**Small humanoid soccer robot**

**Who and why**
- A university laboratory fields a team of small walking robots that find a ball, walk to it, kick it and get up after a fall.
- Five a year. Students assemble and repair them.

**Play**
- Ball: 67 mm across, 58 g. Hard, level indoor floor.
- Sees the ball 90° to either side and right in front of its own toes. Only cameras in the head may look for it, two at most.
- Carries nothing. Runs 0.4 h at a mean 50 W.

**Size and look**
- No taller than 650 mm, everything included; no more than 3.5 kg.
- Human layout: two legs, two arms, a head. The team's emblem is an ant, and the head should show it.

**Loads to survive undamaged**
- 30 N rearward on the toe in a kick.
- 15 N along the forearm at each arm's tip while getting up.
- 10 N sideways at an arm's tip, from another player.
- Falls from standing, in any direction.

**Must fit what we own**
- Four-cell packs, 14.8 V, 1.5 Ah, 45 A: 34 × 72 × 30 mm high, up to 2 mm oversize, and growing a tenth in height with age. XT60 plug.
- A 15 V, 45 A bench supply with the same plug.

**Safety and service**
- One switch on the body stops every joint.
- The pack changes by hand, without tools.
- Any joint drive can be replaced between matches with hand tools.

**Cost and making**
- Aim: US$6,000 a robot in parts and bought items.
- The maker is a small sheet-metal and prototype workshop. There is no budget for dedicated tooling, and no skilled fitter at matches.

---

**What a match asks of the joints**

1. **Start from one leg.** I estimate 3.1 kg, or 30.4 N. Every step puts all of it on one leg. With the knee bent 90° and 95 mm links, the knee stands 95 × sin 45° = 67 mm off the line of weight: 30.4 × 0.067 = 2.0 N m. Hip roll carries the weight 23 mm off its axis: 0.70 N m.

2. **Twenty axes, three kinds of bus servo.** Each leg has six, so that a foot can take any place and direction; each arm has three and the neck two. A servo can hold about a third of its stall torque.
   - Hips and ankles: 3.7 N m stall, 1.23 held. Balancing on the toe's edge takes 30.4 × 0.060 = 1.8 N m, for moments only.
   - Knees: 6.6 N m stall, 2.2 held. The hip servo would hold only 1.23 of the 2.0 N m. The knee's own margin is under a tenth and rests on estimates, so its heating must be measured.
   - Arms and neck: 1.6 N m stall, 0.53 held. This lighter servo also serves the price.

**Staying under 650 mm**

3. **Roll and pitch cross at hip and ankle.** The roll servo sits behind the pitch servo, 0.5 mm away. Stacked above it, upright to keep the leg slim, each pair would add a 46 mm case, twice per leg: with the same links, 585 + 92 = 677 mm, which is too tall. A cross bracket joins the servos' noses and a flat plate their tails. Hips and ankles use the same pieces.

4. **Equal links.** With thigh and shank both 95 mm, the hip stays above the ankle when the knee turns twice as far as the thigh. Between the hip block's lowest screw heads and the knee servo, 95 − 38.4 − 39 = 17.6 mm remains.

**A skeleton without a shell**

5. **Folded 5052 aluminium between servo cases.** The cases are the bones. Printed nylon brackets need no tooling either, but at about 1.7 GPa against 70, a cheek as stiff as 2 mm of aluminium would be 6.9 mm thick. Across its cheeks each leg would grow from 42 to 52 mm, and the legs stand 52 mm apart. Milled brackets would work, but cost several set-ups each for five robots. Laser and press brake need only files.

6. **One fork for fifteen joints.** One cheek screws to the horn; the other holds a 4 × 8 × 3 mm flanged bearing on a shoulder screw, so the servo's shaft isn't loaded from one side only. Hip yaw, shoulder pitch and neck pan hang on the horn.

**The hip, where the weight misses the axis**

7. **A thrust ring at hip yaw.** The yaw axis lies 20 mm behind the leg's line. The horn alone would carry 30.4 × 0.020 = 0.61 N m of fore-and-aft tilt. An acetal ring, 40 mm across, reaches that line and runs between the yoke and a 1 mm stainless plate. It is nominally 0.95 mm thick. The gap it fills is 1 mm, give or take 0.2, and changes with each new servo; a ring faced to one hip would call for a lathe between matches. So rings come ready faced in nine thicknesses, from 0.75 to 1.15 mm in steps of 0.05, with two of each in every robot's spares box. The thickest that turns freely leaves at most 0.05 mm of play.

8. **Hip yokes of 3 mm.** A stalled roll servo twists the yoke's top where it is 30 mm wide: 3 × 3,700 / (30 × 3²) = 41 MPa. Against 2 mm sheet, 3 mm is 3.4 times as stiff in twist.

**Feet, arms and eyes**

9. **Feet of 70 × 118 mm.** They reach outward, because their inner edges are only 6 mm apart. A 2 mm sole carries a rubber pad and a hollow printed toe. Its inner edge turns up into a face for passing the ball.

10. **Blades instead of hands.** Nothing is carried, so a gripper would only add servos. A 5 mm acetal blade reaches about 142 mm below the elbow. A 10 N knock bends it at its lower screws with 10 × 75 / (31.1 × 5² / 6) = 5.8 MPa.

11. **Two cameras as an ant's eyes.** The neck pans 90° each way and tilts 70° down. At 55° of tilt, the 75° view reaches 92.5° below level; a ball at the toe has its centre about 83° below. Two thin nylon antennae finish the head and fold aside in a fall.

**The torso is built round the pack**

12. **A low bay, 37 × 37 mm inside.** An oversize pack, 36 × 32 mm, swells to about 35 mm high and still fits. Foam takes up the slack. The gate lifts off two loosened thumb screws.

13. **One inlet.** Twenty stalled servos draw 10 × 2.7 + 2 × 3.3 + 8 × 0.9 = 40.8 A at 14.8 V, within the bench supply's 45 A. A fresh pack's 16.8 V could drive 46 A, and the XT60 is rated for 30 A, 60 at peaks; how soon the servos' cut-offs end such a stall must be worked out. Two inlets would need a changeover circuit; one XT60 takes either plug, so neither source can feed the other.

14. **Three switched rails.** Each leg has one, and arms and neck share the third. The stop switch carries only the gate current of their transistors, so it can be small. Logic has its own switch.

15. **Leads that pass joints in open loops.** Each leg has one 4.5 mm trunk across hip yaw, roll and pitch, to a fused board on the thigh. Leads are gripped on both sides of the leg's moving joints, so plugs aren't tugged. The knee draws 3.3 A and a plug carries 3, so it has two leads.

**Where it lands**

16. Two printed guards stand behind the back plate, outside switches, plugs and gate. A 3 mm aluminium guard with two bars stands over each side board. Two deeper printed guards stand on the chest's outer edges, for a forward fall that the blades catch too late. As the head tilts down, its brow reaches 68 mm ahead of the neck's axis, against 44 for the bare chest and 60 for the toes, and would land first. The guards reach 80 mm. A floor that touches toes and guards then passes 60 + 20 × 432 / 372 = 83 mm out at the brow's height, 15 mm clear of it. The guards end 6 mm below the tilting head. They start 62 mm up the chest and 34 mm from its middle, so that at 55° of tilt both eyes see past them to a ball before the middle of either foot; farther out, the opposite eye does.

**Making, for five robots**
- Brackets and plates: 5052 sheet of 1.5, 2 and 3 mm, laser-cut and folded, with one inside radius per thickness. The thrust plate is 304 stainless steel. Bearing seats are reamed to 7.99 mm.
- Covers, toes, battery bay and head: PA12, powder-printed. Hollows stay open on one side so that powder comes out.
- Blades: routed acetal. Rings, posts, pillars and neck hub: turned.
- Pads: cut foam and rubber. Boards: FR4.
- Bought: servos, bearings, cameras, computer, switches, plugs and screws.

**Assembly and service**
1. Press nuts, standoffs and bearings into the bare sheet pieces.
2. Screw the yaw servos into the pelvis; hold the thrust plate against their faces while its two screws are tightened in their slots.
3. Add floor, racks, bay, boards and posts, then the deck with its three servos.
4. Measure each hip, pick its ring, and fit ring and yoke. Fit the shoulder yokes, and the neck with its tilt servo.
5. Build legs, arms and head on the bench; slide legs and arms into their yokes and the head over its tilt servo, and close each with horn screws and axle screw.
6. Screw the guards to chest and back plate. Plug both plates while they are held off, then screw them on. Fit pack and gate.

To replace a forked servo, take out its axle, horn and case screws; at the knee, the thigh cover and the leg board come off first; at hip and ankle roll, the lead clamp does.

**Check against the brief**
The model doesn't yet have three things called for below: a trunk cable chosen for its tightest bend, a motion or longer guards to save the head in a steep forward fall, and a getting-up motion that keeps the push along the forearm.
- Height: met, 506 mm to the crown and 585 mm with antennae.
- Mass: estimated at 3.1 kg against 3.5, leads included; to be weighed.
- View: to be tested at the toe. The angles above suffice, but the chest's edge passes within about 2 mm of the sight line to the ball's centre, and may hide the ball's near half; if so, the eyes must move forward. Met to the sides.
- Running time: 0.4 h at 50 W takes 20 of the pack's 22.2 Wh. The mean power is to be tested, and so is an aged pack's capacity: below 20 Wh, the pack must be replaced.
- Kick, 30 N: to be tested. It puts 30 × 0.214 = 6.4 N m on the hip, which stalls at 3.7, so the blow drives its gears back. Their maker must state what they bear; if under 6.4 N m, the hip needs a slipping clutch or a stronger servo.
- Knock, 10 N: to be tested. It puts 2.2 N m on a 1.6 N m shoulder, which also gives way. Its gears need the same proof, or the same remedy.
- Getting up, 15 N: to be tested. Straight along the forearm the blade is a strut, but across it the elbow gives only 1.6 / 0.142 = 11 N, so the motion must keep the push along the forearm. With the elbow at 90°, the shoulder then bears 15 × 0.074 = 1.1 of its 1.6 N m.
- Falls: to be tested in every direction. Forward is the weak side: if the blades are late, the chest guards meet the floor before the face, even when it looks down at the ball, but only until the chest tips about 11° head first. Beyond that the head can land first, and the neck servo is at risk. Either the robot must throw its head back as it falls, or the guards must reach further.
- Packs and bench supply: size and plug met; the current at full stall stays open.
- Stop switch: met; it cuts all three servo rails.
- Pack change by hand: met.
- Drive replacement: all twenty need only hand tools, since a new hip yaw servo gets its ring from the graded spares, which cover gaps from 0.8 to 1.2 mm; the time is to be tested, above all at hip yaw, where the pack, both legs and the thrust plate come off first.
- Cost: not costed; the parts list must be priced against US$6,000. Three servo kinds, shared brackets and parts without tooling serve it.
- Leads: missed so far, because the trunk's cable isn't settled. It bends tightest at full hip yaw. Before release, that bend must be checked against the cable's limit for constant flexing, because strands can break under a sound jacket; if it is too tight, a more supple cable must be taken. Its jacket needs looking at in service.

design.py (build123d, millimetres) builds the pieces and their assembly, and ends with product, the parts list, where each made piece names the folder of its shop programs. Part 1 of 3:

FILE: design.py
"""Kid-size humanoid soccer robot: twenty bus servos in folded aluminium brackets, with an insect head."""

import math
from collections import defaultdict, namedtuple

from build123d import *


# The robot faces -y; its left side is +x. Handed pieces are drawn for the left, and mirrored.
LEFT, RIGHT = 1, -1
HAND = {LEFT: "left", RIGHT: "right"}
X, Y, Z = Vector(1, 0, 0), Vector(0, 1, 0), Vector(0, 0, 1)

# Sheet: 5052-H32; thin and thick are bent to an inside radius of one thickness
THIN, THICK = 1.5, 2
HEAVY, HEAVY_R = 3, 4  # the hip yokes, which a roll servo at stall twists, and their larger radius
M2_CLEAR, M25_CLEAR, M3_CLEAR, M3_PITCH = 2.2, 2.7, 3.2, 0.5
M25_WIDE, M3_WIDE = 2.9, 3.6  # where a bend lies between one hole and the next
CLINCH_HOLE, STUD_HOLE = 4.2, 3
M3_SLOT = (4.6, 3.4)  # where a piece is set before its screw is tightened
SMALL_TAPPING, LARGE_TAPPING = 2.2, 2.9
SMALL_PILOT, LARGE_PILOT = 1.7, 2.2
SMALL_CLEAR, LARGE_CLEAR = 2.4, 3.2

# Bus servos. The output is z, the tail points to -y, the origin is midway between the faces
Servo = namedtuple("Servo", "width nose tail side_rows back_holes face_holes sockets")
FACE = 17  # half the case's thickness
NOSE_R, TAIL_R, CASE_EDGE, SEAM_AT = 5, 2.5, 1, 9
TAP_DEPTH, AXLE_DEPTH = 4.5, 5.5
PAIR = 6  # side, nose and tail holes lie this far from the middle
TAIL_HOLE_X, FACE_HOLE_X = 8, 10.5
NEAR_ROW, FAR_ROW = -18, -31
LEG_SERVO = Servo(28, 11, 35, (-9, -25), (6, -15), (), "tail")
KNEE_SERVO = Servo(32, 12, 39, (-17, -33), (), (), "tail")
ARM_SERVO = Servo(28, 11, 35, (-9, -25), (6, FAR_ROW), (NEAR_ROW, FAR_ROW), "back")
HORN_D, HORN_FACE, HORN_T, HORN_CIRCLE = 22, 19, 2.7, 16
PILOT_D, PILOT_H, SHAFT_D, SHAFT_IN = 7.9, 0.8, 8, 10
PLUG_W, PLUG_T, PLUG_IN, PLUG_OUT, PLUG_GRIP = 11, 4, 5, 3, 0.04  # four poles at 2.5 pitch
LEAD_H = 1.6  # the lead leaves a plug sideways, this far from the case
SOCKET_X, TAIL_SOCKET_Z, BACK_SOCKET_Y = 6.2, 12.5, -23

# Leads, and what grips them
TRUNK_D, BUS_D, USB_D, POWER_D, WIRE_D = 4.5, 3, 2, 3.5, 1
LEAD_SQUEEZE, TIE_W, TIE_T, TIE_HEAD = 0.3, 2.5, 1, (5, 3.6, 4.7)

# Forks: one cheek on the horn, the other on a flanged ball bearing MF84ZZ, which floats on a shoulder screw
FORK = HORN_FACE  # half the width between the cheeks
CHEEK_R, LEAD_IN = 11, 0.3
BEARING_BORE, BEARING_D, BEARING_W, FLANGE_D, FLANGE_T = 4, 8, 3, 9.2, 0.6
SEAT_D = BEARING_D - 0.01  # reamed N7: a press on a bearing, a slip on a horn's pilot
INNER_RING_D, OUTER_RING_BORE = 5.2, 6.8
AXLE_D, AXLE_L, AXLE_THREAD, AXLE_HEAD = BEARING_BORE - 0.02, 5, 4.5, (6, 1.5)

LEAN = 8  # thighs forward, shanks back
ARM_BACK = {LEFT: 6, RIGHT: 20}
ARM_OUT = {LEFT: 7, RIGHT: 1}
ELBOW_BENT = {LEFT: 44, RIGHT: 52}

# Legs
LEG_X, ROLL_IN = 26, 3  # middle of a leg; the roll and yaw axes lie this far inboard of it
ROLL_X = LEG_X - ROLL_IN
THIGH, SHANK, ANKLE_Z = 95, 95, 35
HIP_Z = ANKLE_Z + (THIGH + SHANK) * math.cos(math.radians(LEAN))
YAW_Y = 20  # near the middle of the hip block, so that its roll servo swings past the other leg's

# Cross bracket and block plate, the same at hip and ankle
CROSS_SIDE, SERVO_GAP = LEG_SERVO.width / 2, 0.5
CROSS_STRAP, CROSS_BAR_W, CROSS_BAR_H = 16, 36, 9
ROLL_SERVO_Y = CROSS_SIDE + SERVO_GAP + FACE
HOLE_RIM, PLATE_RIM = 4, 3.5  # from a hole's centre to the edge; the block plate's lies beside the plugs
PIVOT_L = 5
CLAMP_W, CLAMP_T, CLAMP_RIM = 8, 4, 3  # holds a block's two leads on its roll servo, inside the cheeks
TAB_Y = -(CROSS_SIDE + PIVOT_L + FORK - FACE)  # inside of an ankle yoke's front tab
HIP_TAB_Y = TAB_Y + HEAVY - THICK
HEEL_Y = ROLL_SERVO_Y + HORN_FACE  # inside of both yokes' rear cheeks

# Hip and ankle yokes
YOKE_W, HIP_DROP, TAB_TIP, TAB_LOW = 21, 26, 6.5, 7
HIP_GUSSET = 19.5  # how far the rear half reaches outboard
SKID_W, SKID_LOW = 10, 42  # the robot sits on the rear cheeks, clear of its plugs
HIP_WING, HIP_WING_L = 24, 7  # the top's front edge reaches outboard, beyond the tab
THRUST_T, THRUST_HOLE, THRUST_TONGUE, THRUST_RIB = 1, 24, 16, 6.5  # the steel plate that closes the pelvis
RING_PLAY, RING_SCATTER = 0.05, 0.2  # rings come in steps of the play, over the scatter either way; each hip takes the thickest that turns freely
RING_D, RING_BORE, RING_T = 2 * YAW_Y, HORN_D + 0.1, HORN_FACE - FACE - THRUST_T - RING_PLAY  # the thrust ring reaches the line of the leg
ANKLE_GUSSET = 26.5
ANKLE_SCREWS = [(x, y) for x in (-4, 19) for y in (-8, HEEL_Y - 12)]

# Thigh and shank
THIGH_WEB_Y, THIGH_WEB_TOP, THIGH_WEB_END = -KNEE_SERVO.width / 2, -38, 13 - THIGH
THIGH_NOTCH = ((-6, THIGH_WEB_END), (CHEEK_R, 28 - THIGH))  # room for the folded shank
COVER_W, COVER_WALL, COVER_SCREW = 32, 1.6, (8, -49)
COVER_PROFILE = ((5, THIGH_WEB_TOP), (10, -65), (7, -THIGH - 11))  # (height above the web, z)
SHANK_WEB_Y, SHANK_WEB_TOP, SHANK_WEB_END = -20, -13, -49
ARCH_W, ARCH_H = 26, 9
SHIN_W, SHIN_H, SHIN_T = 32, 18, 5
THIGH_WINDOW, SHANK_WINDOW, WINDOW_W = (-5.5, -50, 16), (0, -SHANK / 2, 32), 8  # (y, z, length)
SHANK_TIES = ((-7, -27), (0, 25 - SHANK))  # (y, z) on the outer cheek; the upper lies forward, so that the ankle's leads round the folded knee in a wide bow
KNEE_BOW = (29, -10, 6)  # where they pass above and below the knee's axis, clear of its screws

# The leg board, on the thigh's outer cheek, shares the trunk out to six fused leads
LEG_BOARD, LEG_BOARD_AT, LEG_BOARD_HOLE, LEG_STANDOFF_L = (21, 41), (-1, -46), 17, 8
LEG_ROWS, LEG_ROW_PITCH = ("hip roll", "hip pitch", "trunk", "knee rear", "knee front", "ankle pitch", "ankle roll"), 3.6  # of wire holes, from the top
LEG_COLUMNS = (2.4, -1, 5.6, 8.2)  # 0 V, rail, RS-485 A and B
LID_WALL, LID_END, LID_PLAY, LID_GAP, LID_ROOM, LID_ROOF = 1.4, 2.5, 0.3, 0.2, 1.4, 1.2
HIP_LEADS_Y, ANKLE_LEADS_Y = 4.7, -8  # where the lid's ends clamp them on the cheek
SPOUT_Y, SPOUT_W, SPOUT_H, SPOUT_R = 18, 8, 6, 3  # the trunk comes into the lid from behind, far enough below the hip for a wide loop
SPOUT_TIE_Y, SPOUT_COLLAR, SPOUT_FLARE = 14, (1.5, 1), 0.8  # a tie draws it into the spout, behind a collar (length, height)

# Feet, measured from the roll axis
FOOT_IN, FOOT_OUT, TOE_Y, FOOT_HEEL = -20, 50, -60, 58
PAD_T, PAD_HOLE, SINK_HOLE, SINK_D = 1, 6, 2.9, 5.6
SOLE_TOP = PAD_T + THICK
TOE_FRONT_H, TOE_BACK_H, TOE_BACK_Y = 19, 30, -25
RAIL_W, RAIL_H, FOOT_WALL, FOOT_CELLS, TOE_BLEND = 7, 14, 2, 3, 2.5

# Pelvis and torso; heights count from the underside of the floor
PELVIS_W, PELVIS_H = 86, THIN + 2 * FACE
PELVIS_WALL = PELVIS_H - 0.5  # short of the servos' faces, so that those alone seat the thrust plate
PILLAR_D, PILLAR_L = 6, 15  # between the pelvis' front and the yaw servos, and under the side guards
FLOOR_Z = HIP_Z + HIP_DROP + HEAVY + HORN_FACE + FACE + THIN
CHEST_Y, BACK_Y = -42.5, 48  # inside faces
FLOOR_W, FLOOR_LIP, FLOOR_FLANGE = 90, 7, 15
CHEST_W, WING_W, CHEST_LOW, WING_LOW, CHEST_TOP = 70, 82, 4, 93, 120
CHEST_WINDOW, CHEST_SLOT = (25, 9, 113), (24, 4, 92)  # (width, height, z)
DIAMOND_Z, DIAMOND_AT, DIAMOND_SLOT, DIAMOND_ANGLE = 57.5, (12.6, 13.7), (22, 3.5), 48
BUTTONS = ((DIAMOND_Z, 8), (22, 6.5))  # (z, diameter)
LOW_SCREW_Z, HIGH_SCREW_Z = 9.5, 102
CHEST_LOW_SCREWS = [(x, LOW_SCREW_Z) for x in (-29, 0, 29)]
CHEST_HIGH_SCREWS = [(s * x, z) for s in (-1, 1) for x, z in ((18.5, HIGH_SCREW_Z), (28, 109))]
BACK_LOW_SCREWS = [(x, LOW_SCREW_Z) for x in (-26, 26)]
BACK_HIGH_SCREWS = [(x, HIGH_SCREW_Z) for x in (-28, 28)]
POST_D, POST_L, POST_THREAD, POST_DRILL = 6, 115, 8, 11
POSTS = [(x, y) for x in (-29, 29) for y in (-33, 39)]
DECK_Z = THIN + POST_L
DECK_FLANGE, DECK_GAP, DECK_HOLE = 21, 27, 24
GROMMET_Y, GROMMET_HOLE, GROMMET_BORE, GROMMET_D, GROMMET_LIP = 31, 16, 12, 21, 2
RELIEF = 1.5
WAIST_PLUG, WAIST_BOOT, WAIST_PLUG_LEAN = (7, 14, 20), (6.5, 5.5, 6), 25  # XT30 (2+2), in each leg's trunk
WAIST_PLUG_AT = (26, -22)  # flat on the pelvis, where the hip yoke reaches out least
WAIST_TIES = (-5, 5)  # along the plug

# Battery bay and back
BATTERY_W, BATTERY_L, BATTERY_H = 34, 72, 30
BATTERY_PAD, PAD_SQUEEZE = (30, 24, 4), 1  # foam at both ends takes up 2 of a pack's length, either way
BAY_FLOOR, BAY_ROOF, BAY_WALL, BAY_MOUTH_Y = 3, 2, 5, 46
BAY_PLAY, BAY_HEADROOM = 1.5, 7  # on each side and above: for a pack that is 2 oversize, and swells by a tenth
ROOF_PAD_W, ROOF_PAD_X, ROOF_PAD_Y, ROOF_PAD_RAMP = 8, 11, (-8, 44), (10, 5)  # two strips of soft foam fill the headroom
PULL_TAB, PULL_TAB_STUCK, PULL_TAB_FREE, PULL_TAB_RISE = (10, 0.3), 45, 19, 55
GATE_POST_L, GATE_POST_FLATS, GATE_STUD, GATE_SLOT, GATE_EAR, THUMB_HEAD = 10, 5.5, 6, 3.5, 6, (12, 2.5)
GATE_Y, GATE_UNDERCUT = BACK_Y + THIN + GATE_POST_L, 1.5 * M3_PITCH
BATTERY_Z, BATTERY_REAR = 2 * THIN + BAY_FLOOR, GATE_Y - BATTERY_PAD[2] + PAD_SQUEEZE
BATTERY_MIDDLE = BATTERY_Z + BATTERY_H / 2
BAY_STOP = BATTERY_REAR - BATTERY_L - BATTERY_PAD[2] + PAD_SQUEEZE
BAY_TOP = BATTERY_Z + BATTERY_H + BAY_HEADROOM + BAY_ROOF
UPRIGHT_Y, UPRIGHT_T = 31, 7  # on the bay's roof, for the inlet
BAY_SCREWS = [(BAY_STOP - BAY_WALL / 2, 32), (UPRIGHT_Y - UPRIGHT_T / 2, 47)]
INLET_Z, INLET_FLANGE, INLET_BODY, INLET_SCREW_X = 57, (34, 16, 3), (18.5, 11, 10), 12.5  # XT60E-M
XT60, XT60_PITCH, XT60_IN, XT60_OUT, XT60_CUP = (15.6, 8.2), 7.2, 8, 9, (4.3, 4)
INLET_WINDOW = (48, 28, 4)  # in the back plate: room for a finger on each side of the plug
GUARD_X, GUARD_W, GUARD_Y, GUARD_LOW, GUARD_TOP, GUARD_WINDOW = 37.5, 7, 68, -22, 114, (52, 7)
GUARD_SCREW_Z, GUARD_EAR = (20, 88), 6
CHEST_GUARD_Y, CHEST_GUARD_LOW, CHEST_GUARD_FOOT, CHEST_GUARD_NOSE = -80, 62, 12, 14  # the brow reaches -68 as the head tilts; below the guards, the eyes look past to the toes
CHEST_GUARD_SCREW_Z = (69, 88)  # below the deck's flange

# Boards and switches
RACK_IN, RACK_BASE, RACK_WALL, RACK_H, RACK_WING_LOW = 20, (-5, 40), (-28, 34), 75, 12
RACK_TOE, RACK_WINDOW = 2, (32, 38, 5)
BOARD_W, BOARD_T, BOARD_HOLES, BOARD_Y, BOARD_Z, STANDOFF_L = 60, 1.6, 52, 3, 44, 6
SIDE_BAR_W, SIDE_BAR_Y, SIDE_RAIL, SIDE_EAR_R = 9, 13, 11, 6  # the guard over each board, measured from the board's middle
COMPUTER_HOLES = [(x, z) for x in (-18, 18) for z in (22, 79)]
COMPUTER_W, COMPUTER_SINK = 44, (30, 36, 8)
COMPUTER_SOCKET_X, COMPUTER_SOCKET_Z = 14, 69
Rocker = namedtuple("Rocker", "rim cut rim_t depth tab tab_pitch at")
SERVO_SWITCH = Rocker((21, 15), (19.2, 13), 2, 12.5, (4.8, 7.5), 7, (-12, 81))
LOGIC_SWITCH = Rocker((15, 10.5), (13.5, 8.5), 1.5, 10.5, (2.8, 6), 5, (15, 81))
BUTTON_PROUD = 1  # of the chest plate, and below its screw heads
# A socket with its plug in. Each voltage and job has a series of its own, so that no plug goes into another's socket.
Plug = namedtuple("Plug", "socket high pitch grams sold_as")
BOARD_PLUGS = {
    "Arm plug": Plug((12.5, 3.8, 6), 8, 2.5, 0.6, "board socket with plug JST EH, 4 poles, 3 A"),
    "Logic plug": Plug((9.9, 4.5, 6), 8, 2, 0.5, "board socket with plug JST PH, 4 poles, 2 A"),
    "Switch plug": Plug((7.5, 3.5, 4.5), 6, 1.5, 0.2, "board socket with plug JST ZH, 4 poles, 1 A"),
    "USB plug": Plug((10.8, 4.3, 4.1), 7.3, 1.25, 0.3, "board socket with latching plug JST GH, 6 poles, 1 A a pole"),
}
# Sockets and wire holes on the boards, seen from their parts' side
Socket = namedtuple("Socket", "piece at turn")
HUB_SOCKETS = {
    "right arm": Socket("Arm plug", (-14.5, 22), 0), "left arm": Socket("Arm plug", (0, 22), 0), "neck": Socket("Arm plug", (14.5, 22), 0),
    "motion": Socket("Logic plug", (22, 16.4), 0), "switches": Socket("Switch plug", (-25, -8), 270),
}
HUB_INLET, WIRE_HOLE = {"plus": (-1, 2.6), "minus": (7.5, 3.5)}, 3
HUB_TRUNK, HUB_YAW, TRUNK_HOLE, TRUNK_PITCH = (11, -23.5), (17, -27.3), 1.5, 5  # the left leg's two pigtails; the right's lie opposite
MOTION_SOCKETS = {"hub": Socket("Logic plug", (8, 22), 0), "computer": Socket("USB plug", (-10, 22), 180)}

# Arms
SHOULDER_Z = DECK_Z - ARM_SERVO.width / 2
SHOULDER_SERVO_X = ARM_SERVO.width / 2 + FACE
SHOULDER_DEPTH, ELBOW_DEPTH = 20, 26  # from the axis to the outside of the yoke's web
SHOULDER_X = SHOULDER_SERVO_X + HORN_FACE + SHOULDER_DEPTH
CRADLE_GAP, CRADLE_W, CRADLE_END = 4, 29, 4.5
UPPER_ARM = 2 * ARM_SERVO.tail + CRADLE_GAP
FOREARM_IN, FOREARM_W, FOREARM_END, FOREARM_WALL, FOREARM_TOP, FOREARM_SCREW_X = -17, 28, -72, 2, 9, 8
BLADE_T, BLADE_L = 5, 142
BLADE_OUTLINE = ((-15, -ELBOW_DEPTH - 1, 2), (-23, -106, 20), (-2, -BLADE_L - 3, 4), (20, -112, 20), (17, -ELBOW_DEPTH - 1, 2))
BLADE_SCREWS = [(y, z) for y in (-9, 9) for z in (-39, -67)]

# Neck and head; the head is measured from the tilt axis
HUB_H, HUB_RECESS = 4, 1.2
NECK_Z = DECK_Z - FACE + HORN_FACE + HUB_H
TILT_Z = NECK_Z + CRADLE_GAP + ARM_SERVO.tail
CARRIER_DEPTH, TONGUE_W, TONGUE_Y = 34, 16, -31
EYE_X, EYE_Y, EYE_Z = 25, -32, 20
EGG_R, EGG_WIDEST, EGG_INNER, EGG_OUTER, HEAD_WALL = 14, -4, 17, 24, 1.6
BEZEL_D, BEZEL_BORE, BEZEL_H = 18, 14.4, 15.5
CAMERA_BOARD, CAMERA_SCREW_X, CAMERA_SEAT, CAMERA_LEAD_HOLE = (25, 12, 1), 10, 4, 7.5
EYE_SEAM = 0.3  # stays open, so that the screws clamp the camera's board
BRIDGE_DEPTH, NOSE_W, NOSE_Y, CHIN_Z = 13, 7, -37, 4
NOSE_SCREW_Z, NOSE_SCREW_GRIP = 11, 4.5
BRIDGE_SCREWS = [(x, -26) for x in (-4, 4)]
CAP_Y, CAP_R, CAP_RIM, CAP_WIDEST, CAP_TOP = -17, 33, 34.3, 39, 55
BROW, BROW_R = (0, -41.5, 43), 8.5
NOSE_SECTIONS = ((CHIN_Z, 5, 3), (NOSE_SCREW_Z, NOSE_W, 6.5), (22, NOSE_W, 7.5), (29, 12, 8.5), (CAP_RIM, 26, 11))  # (z, width, depth)
CAP_SCREWS = [(-9, -3), (9, -3), (0, -14)]
ANTENNA_D, ANTENNA_ROOT, ANTENNA_SPLAY, ANTENNA_SUNK = 2, (8, -22, 45), 20, 10
ANTENNA_STEM, ANTENNA_R, ANTENNA_BEND, ANTENNA_TIP = 75, 20, 25, 19

ON_END = (Align.CENTER, Align.CENTER, Align.MIN)
HANGING = (Align.CENTER, Align.CENTER, Align.MAX)


# ---------------------------------------------------------------- drawing aids


def at_x(x):
    """The plane across the robot at x; a sketch on it reads (y, z)."""
    return Plane.YZ.offset(x)


def at_y(y):
    """The plane that faces forward at y; a sketch on it reads (x, z)."""
    return Plane.XZ.offset(-y)


def at_z(z):
    return Plane.XY.offset(z)


def spot(point, way, across=None):
    """A place whose z points along way."""
    return Location(Plane(point, x_dir=across, z_dir=way))


def outline(*corners):
    """A polygon; a corner's third number is its radius."""
    with BuildSketch() as shape:
        Polygon(*[corner[:2] for corner in corners], align=None)
        for x, y, radius in (corner for corner in corners if len(corner) == 3):
            fillet(shape.vertices().sort_by_distance((x, y, 0))[0], radius)
    return shape.sketch


def panel(x0, x1, y0, y1):
    return outline((x0, y0), (x1, y0), (x1, y1), (x0, y1))


def tab(x0, x1, root, tip, radius=2):
    """A flange from root to tip, with round corners at its tip."""
    return outline((x0, root), (x1, root), (x1, tip, radius), (x0, tip, radius))


def touch(point, radius, side, centre=(0, 0)):
    """Where a line from point touches a circle."""
    dx, dy = point[0] - centre[0], point[1] - centre[1]
    angle = math.atan2(dy, dx) + side * math.acos(radius / math.hypot(dx, dy))
    return centre[0] + radius * math.cos(angle), centre[1] + radius * math.sin(angle)


def discs(points, d):
    with BuildSketch() as shape:
        with Locations(*points):
            Circle(d / 2)
    return shape.sketch


def horn_points(count=4):
    angles = [math.radians(45 + k * 360 / count) for k in range(count)]
    return [(HORN_CIRCLE / 2 * math.cos(a), HORN_CIRCLE / 2 * math.sin(a)) for a in angles]


def horn_holes(count=4):
    """The seat for a horn's pilot or a bearing, in the circle of horn screws."""
    with BuildSketch() as shape:
        Circle(SEAT_D / 2)
        add(discs(horn_points(count), M2_CLEAR))
    return shape.sketch


def lead_in(point, way):
    """The chamfer at the mouth of a bearing's seat."""
    with BuildPart() as cone:
        with Locations(spot(point, way)):
            Cone(SEAT_D / 2, SEAT_D / 2 + LEAD_IN, LEAD_IN, align=HANGING)
    return cone.part


def bend(corner, a, b, length, t, radius=None):
    """A square bend. corner: the middle of the line where the outside faces would meet; a, b: the ways its flanges run."""
    outside = (radius or t) + t
    with BuildPart() as quarter:
        with BuildSketch(Plane(Vector(corner) + (a + b) * outside, x_dir=-a, z_dir=a.cross(b))):
            Circle(outside)
            Circle(outside - t, mode=Mode.SUBTRACT)
            Rectangle(outside, outside, align=Align.MIN, mode=Mode.INTERSECT)
        extrude(amount=length / 2, both=True)
    return quarter.part


def mirrored(piece):
    with BuildPart() as other:
        add(mirror(piece, about=Plane.YZ, mode=Mode.PRIVATE))
    return other.part


# ---------------------------------------------------------------- legs


NOSE_SCREWS = [(-PAIR, 0), (PAIR, 0), (-ROLL_IN, ROLL_SERVO_Y - PAIR), (-ROLL_IN, ROLL_SERVO_Y + PAIR)]
TAIL_SCREWS = [(-PAIR, TAIL_HOLE_X), (PAIR, TAIL_HOLE_X), *[(x - ROLL_IN, ROLL_SERVO_Y + y) for x in (-TAIL_HOLE_X, TAIL_HOLE_X) for y in (-PAIR, PAIR)]]
BAR_SCREWS = [(x, LEG_SERVO.side_rows[0]) for x in (-PAIR, PAIR)]


def make_cross_bracket_left():
    """Joins the noses of a pitch servo and a roll servo, and carries the roll pivot in front."""
    top, near = LEG_SERVO.nose + THICK, LEG_SERVO.side_rows[0]
    s0, s1 = -ROLL_IN - CROSS_STRAP / 2, -ROLL_IN + CROSS_STRAP / 2
    ear, end = PAIR + HOLE_RIM, ROLL_SERVO_Y + PAIR + HOLE_RIM
    bar, bar_top, bar_low = CROSS_BAR_W / 2, near + CROSS_BAR_H / 2, near - CROSS_BAR_H / 2
    root, front = top - 2 * THICK, THICK - CROSS_SIDE
    with BuildPart() as bracket:
        with BuildSketch(at_z(top)):
            add(outline((s0, front), (s1, front), (s1, -2 * HOLE_RIM, 2), (ear, -HOLE_RIM, 3), (ear, HOLE_RIM, 3), (s1, end, 3), (s0, end, 3)))
            add(discs(NOSE_SCREWS, M25_CLEAR), mode=Mode.SUBTRACT)
        extrude(amount=-THICK)
        add(bend((-ROLL_IN, -CROSS_SIDE - THICK, top), Y, -Z, CROSS_STRAP, THICK))
        with BuildSketch(at_y(-CROSS_SIDE)):  # front leg with its bar
            add(outline((s0, root), (s0, bar_top, 1), (-bar, bar_top, 1), (-bar, bar_low, 2), (bar, bar_low, 2), (bar, bar_top, 2), (s1, bar_top, 1), (s1, root)))
            add(discs([(-ROLL_IN, 0)], CLINCH_HOLE), mode=Mode.SUBTRACT)
            add(discs(BAR_SCREWS, M25_WIDE), mode=Mode.SUBTRACT)
        extrude(amount=THICK)
    return bracket.part


def make_cross_bracket_right():
    return mirrored(make_cross_bracket_left())


def make_block_plate():
    """Joins the two servos' tails; turned over for the right"""
    front, end, outer = TAIL_HOLE_X - PLATE_RIM, ROLL_SERVO_Y + PAIR + PLATE_RIM, PAIR + PLATE_RIM
    inner = -ROLL_IN - TAIL_HOLE_X - PLATE_RIM
    with BuildPart() as plate:
        with BuildSketch():
            add(outline((-outer, front, 3), (outer, front, 3), (outer, end, 3), (inner, end, 3), (inner, ROLL_SERVO_Y - PAIR - PLATE_RIM, 3)))
            add(discs(TAIL_SCREWS, M25_CLEAR), mode=Mode.SUBTRACT)
        extrude(amount=THICK)
    return plate.part


CLAMP_SCREWS = [(-PAIR, 0), (PAIR, 0)]


def make_lead_clamp():
    """A saddle over two leads, with flared mouths"""
    with BuildPart() as clamp:
        with BuildSketch():
            RectangleRounded(2 * (PAIR + CLAMP_RIM), CLAMP_W, 2)
            add(discs(CLAMP_SCREWS, M25_CLEAR), mode=Mode.SUBTRACT)
        extrude(amount=CLAMP_T)
        with BuildSketch(at_y(0)):
            add(tab(-BUS_D, BUS_D, 0, BUS_D - LEAD_SQUEEZE, 1))
        extrude(amount=CLAMP_W, both=True, mode=Mode.SUBTRACT)
        mouths = [edge for edge in clamp.edges() if abs(edge.center().Y) > CLAMP_W / 2 - 0.01 and abs(edge.center().X) < BUS_D + 0.01 and edge.center().Z < CLAMP_T - 0.01]
        chamfer(mouths, 0.4)
    return clamp.part


def make_hip_yoke_left():
    """Hangs from the yaw horn; its origin is where the roll and pitch axes cross."""
    half, top, root = YOKE_W / 2, HIP_DROP + HEAVY, HIP_DROP - HEAVY_R
    front, rear, shoulder = HIP_TAB_Y + HEAVY_R, HEEL_Y - HEAVY_R, (HIP_GUSSET, root - 3 * HEAVY)
    with BuildPart() as yoke:
        with BuildSketch(at_z(HIP_DROP)):
            wing = ((half, front + HEAVY, 1), (HIP_WING, front + HEAVY, 2), (HIP_WING, front + HEAVY + HIP_WING_L, 3), (half, front + HEAVY + HIP_WING_L, 2))
            add(outline((-half, front), (half, front), *wing, (half, 0), (HIP_GUSSET, YAW_Y, 10), (HIP_GUSSET, rear), (-half, rear)))
            with Locations((0, YAW_Y)):
                Circle(RING_D / 2)  # track of the thrust ring
                add(horn_holes(), mode=Mode.SUBTRACT)
        extrude(amount=HEAVY)
        add(bend((0, HIP_TAB_Y - HEAVY, top), Y, -Z, YOKE_W, HEAVY, HEAVY_R))
        add(bend(((HIP_GUSSET - half) / 2, HEEL_Y + HEAVY, top), -Y, -Z, HIP_GUSSET + half, HEAVY, HEAVY_R))
        with BuildSketch(at_y(HIP_TAB_Y)):
            add(outline((-half, root), (-half, -TAB_LOW, 3), (TAB_TIP, -TAB_LOW, 4), (half, root)))
            Circle(SEAT_D / 2, mode=Mode.SUBTRACT)
        extrude(amount=HEAVY)
        add(lead_in((0, HIP_TAB_Y - HEAVY, 0), -Y), mode=Mode.SUBTRACT)
        with BuildSketch(at_y(HEEL_Y)):
            add(outline((-half, root), (-half, 0, 10), (-SKID_W / 2, -SKID_LOW, 4), (SKID_W / 2, -SKID_LOW, 4), (half, 0, 10), (*shoulder, 4), (HIP_GUSSET, root)))
            add(horn_holes(), mode=Mode.SUBTRACT)
        extrude(amount=-HEAVY)
    return yoke.part


def make_hip_yoke_right():
    return mirrored(make_hip_yoke_left())


def make_ankle_yoke_left():
    """Stands on the sole; its origin is the ankle's centre."""
    half, low = YOKE_W / 2, SOLE_TOP - ANKLE_Z
    root, shoulder = low + 2 * THICK, low + 6 * THICK
    middle, width = (ANKLE_GUSSET - half) / 2, ANKLE_GUSSET + half
    with BuildPart() as yoke:
        with BuildSketch(at_z(low)):
            add(panel(-half, ANKLE_GUSSET, TAB_Y + THICK, HEEL_Y - THICK))
            add(discs(ANKLE_SCREWS, CLINCH_HOLE), mode=Mode.SUBTRACT)
            with Locations((middle, (TAB_Y + HEEL_Y) / 2)):
                RectangleRounded(22, 30, 5, mode=Mode.SUBTRACT)
        extrude(amount=THICK)
        add(bend((middle, TAB_Y - THICK, low), Y, Z, width, THICK))
        add(bend((middle, HEEL_Y + THICK, low), -Y, Z, width, THICK))
        with BuildSketch(at_y(TAB_Y)):
            add(outline((-half, root), (ANKLE_GUSSET, root), (ANKLE_GUSSET, -TAB_LOW - 2, 3), (2, TAB_LOW, 6), (-half, TAB_LOW, 4)))
            Circle(SEAT_D / 2, mode=Mode.SUBTRACT)
        extrude(amount=THICK)
        add(lead_in((0, TAB_Y - THICK, 0), -Y), mode=Mode.SUBTRACT)
        with BuildSketch(at_y(HEEL_Y)):
            add(outline((-half, root), (ANKLE_GUSSET, root), (ANKLE_GUSSET, shoulder, 3), touch((ANKLE_GUSSET, shoulder), half, 1), (-half, 0)))
            Circle(half)
            add(horn_holes(), mode=Mode.SUBTRACT)
        extrude(amount=-THICK)
    return yoke.part


def make_ankle_yoke_right():
    return mirrored(make_ankle_yoke_left())


LEG_BOARD_SCREWS = [(0, -LEG_BOARD_HOLE), (0, LEG_BOARD_HOLE)]
LEG_STANDOFFS = [(LEG_BOARD_AT[0] + y, LEG_BOARD_AT[1] + z) for y, z in LEG_BOARD_SCREWS]
LEG_ROW = {name: ((len(LEG_ROWS) - 1) / 2 - k) * LEG_ROW_PITCH for k, name in enumerate(LEG_ROWS)}
LID_SEAT = FORK + LEG_STANDOFF_L + BOARD_T + LID_ROOM  # of its screws
LID_L = LEG_BOARD[1] + 2 * (LID_PLAY + LID_END)
SPOUT_ROOT, TRUNK_Z = LEG_BOARD_AT[0] + LEG_BOARD[0] / 2 + LID_PLAY, LEG_BOARD_AT[1] + LEG_ROW["trunk"]


def tie_slots(width):
    """For a tie round something of that width"""
    with BuildSketch() as shape:
        with GridLocations(width + TIE_T, 0, 2, 1):
            RectangleRounded(TIE_T + 1, TIE_W + 1, 0.5)
    return shape.sketch


def make_thigh_frame():
    """A channel, open to the rear, that forks over the hip pitch servo and holds the knee servo."""
    root, middle = THIGH_WEB_Y + THICK, (THIGH_WEB_TOP + THIGH_WEB_END) / 2
    window_y, window_z, window_l = THIGH_WINDOW
    with BuildPart() as frame:
        with BuildSketch(at_y(THIGH_WEB_Y)):
            add(panel(THICK - FORK, FORK - THICK, THIGH_WEB_END, THIGH_WEB_TOP))
            add(discs([(x, -THIGH - row) for x in (-PAIR, PAIR) for row in KNEE_SERVO.side_rows], M25_CLEAR), mode=Mode.SUBTRACT)
            add(discs([(s * COVER_SCREW[0], COVER_SCREW[1]) for s in (-1, 1)], SMALL_CLEAR), mode=Mode.SUBTRACT)
        extrude(amount=THICK)
        for side in (LEFT, RIGHT):
            add(bend((side * (FORK + THICK), THIGH_WEB_Y - THICK, middle), -side * X, Y, THIGH_WEB_TOP - THIGH_WEB_END, THICK))
            with BuildSketch(at_x(side * FORK)):
                add(outline((root, THIGH_WEB_TOP), (root, THIGH_WEB_END), (*THIGH_NOTCH[0], 3), (*THIGH_NOTCH[1], 8), (CHEEK_R, 0), (-CHEEK_R, 0), (-CHEEK_R, THIGH_WEB_TOP, 1.5)))
                Circle(CHEEK_R)
                add(horn_holes(), mode=Mode.SUBTRACT)
                with Locations((window_y, window_z)):
                    SlotOverall(window_l, WINDOW_W, rotation=90, mode=Mode.SUBTRACT)
                add(discs(LEG_STANDOFFS, CLINCH_HOLE), mode=Mode.SUBTRACT)
            extrude(amount=side * THICK)
            add(lead_in((side * (FORK + THICK), 0, 0), side * X), mode=Mode.SUBTRACT)
    return frame.part


def make_shank_frame():
    """A channel that forks over the knee servo and the ankle pitch servo."""
    root, middle = SHANK_WEB_Y + THICK, (SHANK_WEB_TOP + SHANK_WEB_END) / 2
    upper, lower, ankle = (root + 2, SHANK_WEB_TOP), (root + 2, SHANK_WEB_END), (0, -SHANK)
    window_y, window_z, window_l = SHANK_WINDOW
    with BuildPart() as frame:
        with BuildSketch(at_y(SHANK_WEB_Y)):
            add(panel(THICK - FORK, FORK - THICK, SHANK_WEB_END, SHANK_WEB_TOP))
            add(outline((-ARCH_W / 2, SHANK_WEB_END), (ARCH_W / 2, SHANK_WEB_END), (ARCH_W / 3, SHANK_WEB_END + ARCH_H, 6), (-ARCH_W / 3, SHANK_WEB_END + ARCH_H, 6)), mode=Mode.SUBTRACT)
        extrude(amount=THICK)
        for side in (LEFT, RIGHT):
            add(bend((side * (FORK + THICK), SHANK_WEB_Y - THICK, middle), -side * X, Y, SHANK_WEB_TOP - SHANK_WEB_END, THICK))
            with BuildSketch(at_x(side * FORK)):
                add(outline((root, SHANK_WEB_TOP), (root, SHANK_WEB_END), lower, touch(lower, CHEEK_R, 1, ankle), (CHEEK_R, -SHANK), (CHEEK_R, 0), touch(upper, CHEEK_R, -1), upper))
                with Locations((0, 0), ankle):
                    Circle(CHEEK_R)
                add(horn_holes(8), mode=Mode.SUBTRACT)
                with Locations(ankle):
                    add(horn_holes(), mode=Mode.SUBTRACT)
                with Locations((window_y, window_z)):
                    SlotOverall(window_l, WINDOW_W, rotation=90, mode=Mode.SUBTRACT)
                with Locations(*SHANK_TIES):
                    add(tie_slots(2 * BUS_D), mode=Mode.SUBTRACT)
            extrude(amount=side * THICK)
            for z in (0, -SHANK):
                add(lead_in((side * (FORK + THICK), 0, z), side * X), mode=Mode.SUBTRACT)
    return frame.part


def make_thigh_cover():
    """A creased guard over thigh and knee; its back lies on y = 0."""
    (top_h, top), (crease_h, crease), (end_h, end) = COVER_PROFILE
    screws = [(s * COVER_SCREW[0], COVER_SCREW[1]) for s in (-1, 1)]
    wall, hollow = COVER_WALL, COVER_SCREW[1] - 5
    hollow_h = top_h + (crease_h - top_h) * (hollow - top) / (crease - top)
    with BuildPart() as cover:
        with BuildSketch(at_x(0)):
            add(outline((0, top), (-top_h, top, 2), (-crease_h, crease, 12), (-end_h, end, 4), (0, end)))
        extrude(amount=COVER_W / 2, both=True)
        with BuildSketch(at_x(0)):  # hollow below its screws
            add(outline((0, hollow), (wall - hollow_h, hollow), (wall - crease_h, crease, 6), (wall - end_h, end + wall, 2.4), (0, end + wall)))
        extrude(amount=COVER_W / 2 - wall, both=True, mode=Mode.SUBTRACT)
        with BuildSketch(at_y(0)):
            add(discs(screws, SMALL_PILOT))
        extrude(amount=5.5, mode=Mode.SUBTRACT)
    return cover.part


def make_leg_board():
    """The bare board"""
    with BuildPart() as board:
        with BuildSketch():
            Rectangle(*LEG_BOARD)
            add(discs(LEG_BOARD_SCREWS, M25_CLEAR), mode=Mode.SUBTRACT)
            add(discs([(x, LEG_ROW["trunk"]) for x in LEG_COLUMNS[:2]], TRUNK_HOLE), mode=Mode.SUBTRACT)
        extrude(amount=BOARD_T)
    return board.part


def lead_groove(d, count):
    """Squeezes leads that lie side by side on a sheet."""
    return tab(-count * d / 2, count * d / 2, 0, d - LEAD_SQUEEZE, d / 2 - 0.2)


def make_leg_lid_left():
    """Shuts the leg board in; its ends clamp the servos' leads on the cheek, and the trunk is tied into its spout. Its origin is the hip's"""
    cheek, (width, length), middle_z = FORK + THICK, LEG_BOARD, LEG_BOARD_AT[1]
    top = LID_SEAT + LID_ROOF
    mouth = Plane((cheek, SPOUT_Y, TRUNK_Z), x_dir=Z, z_dir=Y)
    with BuildPart() as lid:
        with BuildSketch(at_x(top)):
            with Locations(LEG_BOARD_AT):
                RectangleRounded(width + 2 * (LID_PLAY + LID_WALL), LID_L, 2.5)
        extrude(amount=cheek + LID_GAP - top)
        fillet(lid.edges().group_by(Axis.X)[-1], 1)
        for long, proud in ((SPOUT_Y - SPOUT_ROOT, 0), SPOUT_COLLAR):
            with BuildSketch(mouth):
                add(tab(-SPOUT_W / 2 - proud, SPOUT_W / 2 + proud, LID_GAP, SPOUT_H + proud, SPOUT_R + proud))
            extrude(amount=-long)
        with BuildSketch(mouth):
            add(lead_groove(TRUNK_D, 1))
        extrude(amount=SPOUT_ROOT - SPOUT_Y, mode=Mode.SUBTRACT)
        lip = lid.faces().sort_by(Axis.Y)[-1].edges()
        chamfer([edge for edge in lip if abs(edge.center().Z - TRUNK_Z) < TRUNK_D / 2 + 0.01 and edge.center().X < cheek + TRUNK_D], SPOUT_FLARE)
        with BuildSketch(at_x(LID_SEAT)):
            with Locations(LEG_BOARD_AT):
                Rectangle(width + 2 * LID_PLAY, length + 2 * LID_PLAY)
        extrude(amount=cheek - LID_SEAT, mode=Mode.SUBTRACT)
        with BuildSketch(at_x(LID_SEAT)):
            add(discs(LEG_STANDOFFS, 6.4))
        extrude(amount=-LID_ROOM)
        with Locations(*[spot((top, y, z), X) for y, z in LEG_STANDOFFS]):
            CounterBoreHole(M25_CLEAR / 2, 2.5, LID_ROOF)
        for end, y in ((1, HIP_LEADS_Y), (-1, ANKLE_LEADS_Y)):
            with BuildSketch(Plane((cheek, y, middle_z + end * LID_L / 2), x_dir=-Y, z_dir=Z)):
                add(lead_groove(BUS_D, 2))
            extrude(amount=-end * LID_END, mode=Mode.SUBTRACT)
    return lid.part


def make_leg_lid_right():
    return mirrored(make_leg_lid_left())


def make_shin_pad():
    with BuildPart() as pad:
        with BuildSketch():
            RectangleRounded(SHIN_W, SHIN_H, 2)
        extrude(amount=SHIN_T)
    return pad.part


def sole_outline():
    return outline((FOOT_IN + 2 * THICK, TOE_Y), (FOOT_OUT, TOE_Y, 3), (FOOT_OUT, FOOT_HEEL, 3), (FOOT_IN + 2 * THICK, FOOT_HEEL, 3))


def make_sole_plate_left():
    """Its inner edge is turned up beside the toe, as a face to pass the ball with."""
    root = PAD_T + 2 * THICK
    with BuildPart() as sole:
        with BuildSketch(at_z(PAD_T)):
            add(sole_outline())
            with Locations((FOOT_IN + 2 * THICK, TOE_BACK_Y + RELIEF)):
                RectangleRounded(2 * RELIEF + 1, 2 * RELIEF, 1, mode=Mode.SUBTRACT)  # bend relief
        extrude(amount=THICK)
        add(bend((FOOT_IN, (TOE_Y + TOE_BACK_Y) / 2, PAD_T), X, Z, TOE_BACK_Y - TOE_Y, THICK))
        with BuildSketch(at_x(FOOT_IN)):
            add(outline((TOE_Y, root), (TOE_BACK_Y, root), (TOE_BACK_Y, TOE_BACK_H, 3), (TOE_Y, TOE_FRONT_H, 4)))
        extrude(amount=THICK)
        with Locations(*[spot((x, y, PAD_T), -Z) for x, y in ANKLE_SCREWS]):
            CounterSinkHole(SINK_HOLE / 2, SINK_D / 2, depth=THICK, counter_sink_angle=90)
    return sole.part


def make_sole_plate_right():
    return mirrored(make_sole_plate_left())


def make_sole_pad():
    """Rubber, turned over for the right foot"""
    with BuildPart() as pad:
        with BuildSketch():
            add(sole_outline())
            add(discs(ANKLE_SCREWS, PAD_HOLE), mode=Mode.SUBTRACT)
        extrude(amount=PAD_T)
    return pad.part


def make_foot_block_left():
    """The sloping toe, hollow from below, and a rail along the foot's outer edge."""
    inner, wall = FOOT_IN + THICK + 0.3, FOOT_WALL
    cell = (FOOT_OUT - inner - 2 * wall) / FOOT_CELLS
    with BuildPart() as block:
        with BuildSketch(at_x(inner)):
            add(outline((TOE_Y, SOLE_TOP), (TOE_BACK_Y, SOLE_TOP), (TOE_BACK_Y, TOE_BACK_H, 3), (TOE_Y, TOE_FRONT_H, 4)))
        extrude(amount=FOOT_OUT - inner)
        fillet([edge for edge in block.faces().sort_by(Axis.X)[-1].edges() if edge.center().Z > SOLE_TOP + wall], TOE_BLEND)
        chamfer(block.edges().filter_by(Axis.Y).group_by(Axis.Z)[0].sort_by(Axis.X)[0], THICK)  # clears the sole's bend
        with BuildSketch(at_x(FOOT_OUT)):
            root = TOE_BACK_Y - TOE_BLEND
            add(outline((root, SOLE_TOP), (FOOT_HEEL, SOLE_TOP), (FOOT_HEEL, RAIL_H - 4, 3), (TOE_BACK_Y + 12, RAIL_H, 10), (root, TOE_BACK_H - 4)))
        extrude(amount=-RAIL_W)
        for k in range(FOOT_CELLS):
            with BuildSketch(at_x(inner + 2 * wall + k * cell)):
                add(outline((TOE_Y + 1.5 * wall, SOLE_TOP), (TOE_BACK_Y - wall, SOLE_TOP), (TOE_BACK_Y - wall, TOE_BACK_H - 1.5 * wall, 2), (TOE_Y + 1.5 * wall, TOE_FRONT_H - wall, 2)))
            extrude(amount=cell - wall, mode=Mode.SUBTRACT)
    return block.part


def make_foot_block_right():
    return mirrored(make_foot_block_left())


def make_thrust_ring():
    """Runs between thrust plate and hip yoke, centred by the horn, and takes the robot's weight off the yaw servo's shaft."""
    with BuildPart() as ring:
        Cylinder(RING_D / 2, RING_T, align=ON_END)
        Hole(RING_BORE / 2)
    return ring.part


# ---------------------------------------------------------------- pelvis and torso

YAW_SERVO_Z = -THIN - FACE
YAW_TOP_SCREWS = [(s * ROLL_X + x, YAW_Y - row) for s in (-1, 1) for x in (-FACE_HOLE_X, FACE_HOLE_X) for row in LEG_SERVO.back_holes]
RACK_SCREWS = [point for point in YAW_TOP_SCREWS if abs(point[0]) < RACK_IN]
PELVIS_FRONT, PELVIS_REAR = YAW_Y - LEG_SERVO.nose - PILLAR_L, YAW_Y + LEG_SERVO.tail
PELVIS_FRONT_SCREWS = [(s * ROLL_X, YAW_SERVO_Z + z) for s in (-1, 1) for z in (-PAIR, PAIR)]
PELVIS_REAR_SCREWS = [(s * ROLL_X + x, YAW_SERVO_Z + PAIR) for s in (-1, 1) for x in (-TAIL_HOLE_X, TAIL_HOLE_X)]
THRUST_REAR_SCREW, THRUST_FRONT_SCREW = [(0, YAW_SERVO_Z + PAIR)], [(0, 7 - PELVIS_H)]
SHOULDER_SCREWS = [(s * SHOULDER_SERVO_X + x, -row) for s in (-1, 1) for x in (-PAIR, PAIR) for row in ARM_SERVO.side_rows]
PAN_SCREWS = [(x, row) for x in (-FACE_HOLE_X, FACE_HOLE_X) for row in ARM_SERVO.face_holes]
BOARD_SCREWS = [(u * BOARD_HOLES / 2, v * BOARD_HOLES / 2) for u in (-1, 1) for v in (-1, 1)]


def make_pelvis_box():
    """Open below; its rear wall is short, and leaves the yaw servos' sockets free."""
    half, root = PELVIS_W / 2 - 2 * THIN, -2 * THIN
    front, rear = PELVIS_FRONT + THIN, PELVIS_REAR - THIN
    end, side = half - RELIEF, (front + RELIEF, rear - RELIEF)
    with BuildPart() as box:
        with BuildSketch(at_z(0)):
            add(panel(-end, end, front, rear))
            add(panel(-half, half, *side))
            add(discs(YAW_TOP_SCREWS, M25_CLEAR), mode=Mode.SUBTRACT)
        extrude(amount=-THIN)
        for y, way, depth, screws in ((PELVIS_FRONT, Y, PELVIS_WALL, PELVIS_FRONT_SCREWS), (PELVIS_REAR, -Y, PELVIS_H - 13, PELVIS_REAR_SCREWS)):
            add(bend((0, y - way.Y * THIN, 0), way, -Z, 2 * end, THIN))
            with BuildSketch(at_y(y)):
                add(tab(-end, end, root, -depth))
                add(discs(screws, M25_WIDE), mode=Mode.SUBTRACT)
                if y == PELVIS_REAR:
                    add(discs(THRUST_REAR_SCREW, CLINCH_HOLE), mode=Mode.SUBTRACT)
                else:
                    with Locations(*THRUST_FRONT_SCREW):
                        SlotOverall(*M3_SLOT, rotation=90, mode=Mode.SUBTRACT)
            extrude(amount=way.Y * THIN)
        for s in (LEFT, RIGHT):
            add(bend((s * PELVIS_W / 2, sum(side) / 2, 0), -s * X, -Z, side[1] - side[0], THIN))
            with BuildSketch(at_x(s * PELVIS_W / 2)):
                add(tab(*side, root, -PELVIS_WALL))
                with Locations(Location(WAIST_PLUG_AT, -WAIST_PLUG_LEAN)):
                    with Locations(*[(0, along) for along in WAIST_TIES]):
                        add(tie_slots(WAIST_PLUG[1]), mode=Mode.SUBTRACT)
            extrude(amount=-s * THIN)
    return box.part

def make_thrust_plate():
    """The seat of both thrust rings. It is held up against the yaw servos' faces while its two screws are tightened in their slots"""
    half, tongue, low = PELVIS_W / 2, THRUST_TONGUE / 2, -PELVIS_H - THRUST_T
    front, rear, wall = PELVIS_FRONT + 2 * THRUST_T, YAW_Y + RING_D / 2 + 2, PELVIS_REAR + THIN
    rib, root, rib_top = half - 2 * (THIN + RELIEF), low + 2 * THRUST_T, THRUST_RIB - PELVIS_H
    left = ((rib, front), (rib, front + RELIEF), (half, front + RELIEF, 3), (half, rear, 3), (tongue, rear, 3), (tongue, wall - THRUST_T))
    flange = ((rib, root), (rib, rib_top, 2), (tongue, rib_top, 1), (tongue, THRUST_FRONT_SCREW[0][1] + 6, 2))
    with BuildPart() as plate:
        with BuildSketch(at_z(low)):
            add(outline(*left, *[(-x, *rest) for x, *rest in reversed(left)]))
            add(discs([(s * ROLL_X, YAW_Y) for s in (LEFT, RIGHT)], THRUST_HOLE), mode=Mode.SUBTRACT)
        extrude(amount=THRUST_T)
        add(bend((0, PELVIS_FRONT, low), Y, Z, 2 * rib, THRUST_T))
        with BuildSketch(at_y(PELVIS_FRONT)):  # stiffens the front edge, where no servo lies
            add(outline(*flange, *[(-x, *rest) for x, *rest in reversed(flange)]))
            add(discs(THRUST_FRONT_SCREW, CLINCH_HOLE), mode=Mode.SUBTRACT)
        extrude(amount=-THRUST_T)
        add(bend((0, wall + THRUST_T, low), -Y, Z, THRUST_TONGUE, THRUST_T))
        with BuildSketch(at_y(wall)):
            add(tab(-tongue, tongue, root, THRUST_REAR_SCREW[0][1] + 6))
            with Locations(*THRUST_REAR_SCREW):
                SlotOverall(*M3_SLOT, rotation=90, mode=Mode.SUBTRACT)
        extrude(amount=-THRUST_T)
    return plate.part


def make_pelvis_pillar():
    with BuildPart() as pillar:
        Cylinder(PILLAR_D / 2, PILLAR_L, align=ON_END)
        Hole(M25_CLEAR / 2)
    return pillar.part


def make_floor():
    """Flanges up for chest and back plate, lips down beside the pelvis."""
    half, front, rear = FLOOR_W / 2 - 2 * THIN, CHEST_Y + 2 * THIN, BACK_Y - 2 * THIN
    lip, chest, bay = (front + RELIEF, rear - RELIEF), CHEST_W / 2, RACK_IN + 1
    with BuildPart() as floor:
        with BuildSketch():
            add(panel(-half, half, *lip))
            add(panel(-chest, chest, front, 0))
            for s in (LEFT, RIGHT):
                add(panel(s * bay, s * chest, 0, rear))
            add(discs(YAW_TOP_SCREWS, M25_CLEAR), mode=Mode.SUBTRACT)
            add(discs(POSTS, STUD_HOLE), mode=Mode.SUBTRACT)
        extrude(amount=THIN)
        add(bend((0, CHEST_Y, 0), Y, Z, CHEST_W, THIN))
        with BuildSketch(at_y(CHEST_Y)):
            add(tab(-chest, chest, 2 * THIN, FLOOR_FLANGE))
            add(discs(CHEST_LOW_SCREWS, CLINCH_HOLE), mode=Mode.SUBTRACT)
        extrude(amount=-THIN)
        for s in (LEFT, RIGHT):
            add(bend((s * (bay + chest) / 2, BACK_Y, 0), -Y, Z, chest - bay, THIN))
            with BuildSketch(at_y(BACK_Y)):
                add(tab(s * bay, s * chest, 2 * THIN, FLOOR_FLANGE))
                add(discs(BACK_LOW_SCREWS, CLINCH_HOLE), mode=Mode.SUBTRACT)
            extrude(amount=THIN)
            add(bend((s * FLOOR_W / 2, sum(lip) / 2, THIN), -s * X, -Z, lip[1] - lip[0], THIN))
            with BuildSketch(at_x(s * FLOOR_W / 2)):
                add(tab(*lip, -THIN, -FLOOR_LIP))
            extrude(amount=-s * THIN)
    return floor.part


def make_deck():
    """The shoulder and pan servos hang under it; the head's leads pass a grommet behind the neck."""
    half, gap, top = WING_W / 2, DECK_GAP / 2, DECK_Z + THIN
    front, rear = CHEST_Y + 2 * THIN, BACK_Y - 2 * THIN
    with BuildPart() as deck:
        with BuildSketch(at_z(DECK_Z)):
            add(panel(-half, half, front, rear))
            add(tab(-gap, gap, front, front + 2 * RELIEF, 1), mode=Mode.SUBTRACT)
            add(tab(-gap, gap, rear, rear - 2 * RELIEF, 1), mode=Mode.SUBTRACT)
            add(discs([(0, GROMMET_Y)], GROMMET_HOLE), mode=Mode.SUBTRACT)
            Circle(DECK_HOLE / 2, mode=Mode.SUBTRACT)
            add(discs(SHOULDER_SCREWS + PAN_SCREWS, M25_CLEAR), mode=Mode.SUBTRACT)
            add(discs(POSTS, M3_CLEAR), mode=Mode.SUBTRACT)
        extrude(amount=THIN)
        for y, way, screws in ((CHEST_Y, Y, CHEST_HIGH_SCREWS), (BACK_Y, -Y, BACK_HIGH_SCREWS)):
            for s in (LEFT, RIGHT):
                add(bend((s * (gap + half) / 2, y, top), way, -Z, half - gap, THIN))
                with BuildSketch(at_y(y)):
                    add(tab(s * gap, s * half, top - 2 * THIN, top - DECK_FLANGE))
                    add(discs(screws, CLINCH_HOLE), mode=Mode.SUBTRACT)
                extrude(amount=-way.Y * THIN)
    return deck.part


def torso_outline():
    body, wing = CHEST_W / 2, WING_W / 2
    left = ((body, CHEST_LOW, 1), (body, WING_LOW, 1), (wing, WING_LOW, 1), (wing, CHEST_TOP, 1))
    return outline(*left, *[(-x, z, r) for x, z, r in reversed(left)])


def make_chest_plate():
    """Drawn flat, as seen from the front."""
    with BuildPart() as plate:
        with BuildSketch():
            add(torso_outline())
            add(tab(-WING_W / 2, WING_W / 2, HIGH_SCREW_Z, CHEST_GUARD_LOW, 1))  # backs the guards
            for width, height, z in (CHEST_WINDOW, CHEST_SLOT):
                with Locations((0, z)):
                    RectangleRounded(width, height, 1, mode=Mode.SUBTRACT)
            for sx in (-1, 1):
                for sz in (-1, 1):
                    with Locations((sx * DIAMOND_AT[0], DIAMOND_Z + sz * DIAMOND_AT[1])):
                        SlotOverall(*DIAMOND_SLOT, rotation=-sx * sz * DIAMOND_ANGLE, mode=Mode.SUBTRACT)
            for z, d in BUTTONS:
                add(discs([(0, z)], d), mode=Mode.SUBTRACT)
            add(discs(COMPUTER_HOLES, CLINCH_HOLE), mode=Mode.SUBTRACT)
            add(discs(CHEST_LOW_SCREWS + CHEST_HIGH_SCREWS, M3_WIDE), mode=Mode.SUBTRACT)
            add(discs(CHEST_GUARD_SCREWS, LARGE_CLEAR), mode=Mode.SUBTRACT)
        extrude(amount=THIN)
    return plate.part


GUARD_SCREWS = [(s * GUARD_X, z) for s in (LEFT, RIGHT) for z in GUARD_SCREW_Z]
CHEST_GUARD_SCREWS = [(s * GUARD_X, z) for s in (LEFT, RIGHT) for z in CHEST_GUARD_SCREW_Z]


def make_back_plate():
    """Drawn flat, as seen from the front; the battery slides through its notch"""
    low, high = GUARD_SCREW_Z
    with BuildPart() as plate:
        with BuildSketch():
            add(torso_outline())
            for s in (LEFT, RIGHT):  # ears for the guards
                add(outline((0, CHEST_LOW), (s * WING_W / 2, CHEST_LOW, 1), (s * WING_W / 2, low + GUARD_EAR, 1), (0, low + GUARD_EAR)))
                add(outline((0, high - GUARD_EAR), (s * WING_W / 2, high - GUARD_EAR, 1), (s * WING_W / 2, HIGH_SCREW_Z), (0, HIGH_SCREW_Z)))
            add(panel(-RACK_IN, RACK_IN, 0, INLET_Z), mode=Mode.SUBTRACT)
            with Locations((0, INLET_Z - 1)):
                RectangleRounded(*INLET_WINDOW, mode=Mode.SUBTRACT)
            add(tab(-DECK_GAP / 2, DECK_GAP / 2, CHEST_TOP, WING_LOW, 4), mode=Mode.SUBTRACT)
            for switch in (SERVO_SWITCH, LOGIC_SWITCH):
                with Locations(switch.at):
                    Rectangle(*switch.cut, mode=Mode.SUBTRACT)
            add(discs(BACK_LOW_SCREWS + BACK_HIGH_SCREWS, M3_WIDE), mode=Mode.SUBTRACT)
            add(discs(GUARD_SCREWS, LARGE_CLEAR), mode=Mode.SUBTRACT)
        extrude(amount=THIN)
    return plate.part


def make_back_guard():
    """Two of these take a backward fall on back plate and pelvis; switches, plugs, leads and gate lie inside them"""
    plate, pelvis = BACK_Y + THIN, PELVIS_REAR + THIN
    with BuildPart() as guard:
        with BuildSketch(at_x(0)):
            add(outline((plate, 1, 1), (pelvis, 1), (pelvis, GUARD_LOW, 1), (GUARD_Y, GUARD_LOW, 6), (GUARD_Y, GUARD_TOP, 14), (plate, GUARD_TOP, 1)))
            with Locations(((plate + GUARD_Y) / 2 - 1, sum(GUARD_SCREW_Z) / 2)):
                SlotOverall(*GUARD_WINDOW, rotation=90, mode=Mode.SUBTRACT)
        extrude(amount=GUARD_W / 2, both=True)
        with BuildSketch(at_y(plate)):
            add(discs([(0, z) for z in GUARD_SCREW_Z], LARGE_PILOT))
        extrude(amount=-9, mode=Mode.SUBTRACT)
    return guard.part


def make_chest_guard():
    """Two of these meet the floor before the face in a forward fall; the deck's flange backs their tips"""
    plate = CHEST_Y - THIN
    with BuildPart() as guard:
        with BuildSketch(at_x(0)):
            add(outline((plate, CHEST_GUARD_LOW, 1), (plate, GUARD_TOP, 1), (CHEST_GUARD_Y, GUARD_TOP, 6), (CHEST_GUARD_Y, GUARD_TOP - CHEST_GUARD_NOSE, 6), (plate - CHEST_GUARD_FOOT, CHEST_GUARD_LOW, 3)))
        extrude(amount=GUARD_W / 2, both=True)
        with BuildSketch(at_y(plate)):
            add(discs([(0, z) for z in CHEST_GUARD_SCREW_Z], LARGE_PILOT))
        extrude(amount=9, mode=Mode.SUBTRACT)
    return guard.part


def make_board_rack_left():
    """The battery's bay lies between the two racks, and a board stands off each"""
    (base0, base1), (wall0, wall1), root = RACK_BASE, RACK_WALL, 3 * THIN
    with BuildPart() as rack:
        with BuildSketch(at_z(THIN)):
            add(panel(RACK_TOE, RACK_IN - THIN, base0, base1))
            add(tab(RACK_TOE, BATTERY_W / 2 - 2, base0, BAY_STOP - BAY_WALL))  # bears the bay's front
            add(discs(RACK_SCREWS, M25_CLEAR), mode=Mode.SUBTRACT)
        extrude(amount=THIN)
        add(bend((RACK_IN + THIN, (base0 + base1) / 2, THIN), -X, Z, base1 - base0, THIN))
        with BuildSketch(at_x(RACK_IN)):
            add(outline((base0, root), (base1, root), (base1, RACK_WING_LOW, 2), (wall1, RACK_WING_LOW + 3), (wall1, RACK_H, 3), (wall0, RACK_H, 3), (wall0, RACK_WING_LOW, 3), (base0, RACK_WING_LOW, 2)))
            with Locations((BOARD_Y, BOARD_Z)):
                add(discs(BOARD_SCREWS, CLINCH_HOLE), mode=Mode.SUBTRACT)
                RectangleRounded(*RACK_WINDOW, mode=Mode.SUBTRACT)
            add(discs(BAY_SCREWS, SMALL_CLEAR), mode=Mode.SUBTRACT)
        extrude(amount=THIN)
    return rack.part


def make_board_rack_right():
    return mirrored(make_board_rack_left())


def make_side_guard():
    """Two bars that take the elbow in a fall to the side, and lead the blow through four pillars into the rack; drawn flat about its board's middle."""
    corner, bar = BOARD_HOLES / 2, SIDE_BAR_W / 2
    low, high = -corner + bar, SIDE_RAIL - bar
    with BuildPart() as guard:
        with BuildSketch():
            left = ((corner, -corner - bar), (corner, low), (SIDE_BAR_Y + bar, low, 3), (SIDE_BAR_Y + bar, high, 3), (corner + bar, high, 3), (corner + bar, corner), (corner - bar, corner), (corner - bar, SIDE_RAIL + bar, 3))
            add(outline(*left, *[(-x, *rest) for x, *rest in reversed(left)]))
            add(discs(BOARD_SCREWS, 2 * SIDE_EAR_R))
            with Locations((0, (low + high) / 2)):
                RectangleRounded(2 * (SIDE_BAR_Y - bar), high - low, 3, mode=Mode.SUBTRACT)
        extrude(amount=HEAVY)
        with Locations(*[(x, y, HEAVY) for x, y in BOARD_SCREWS]):
            CounterSinkHole(SINK_HOLE / 2, SINK_D / 2, counter_sink_angle=90)
    return guard.part
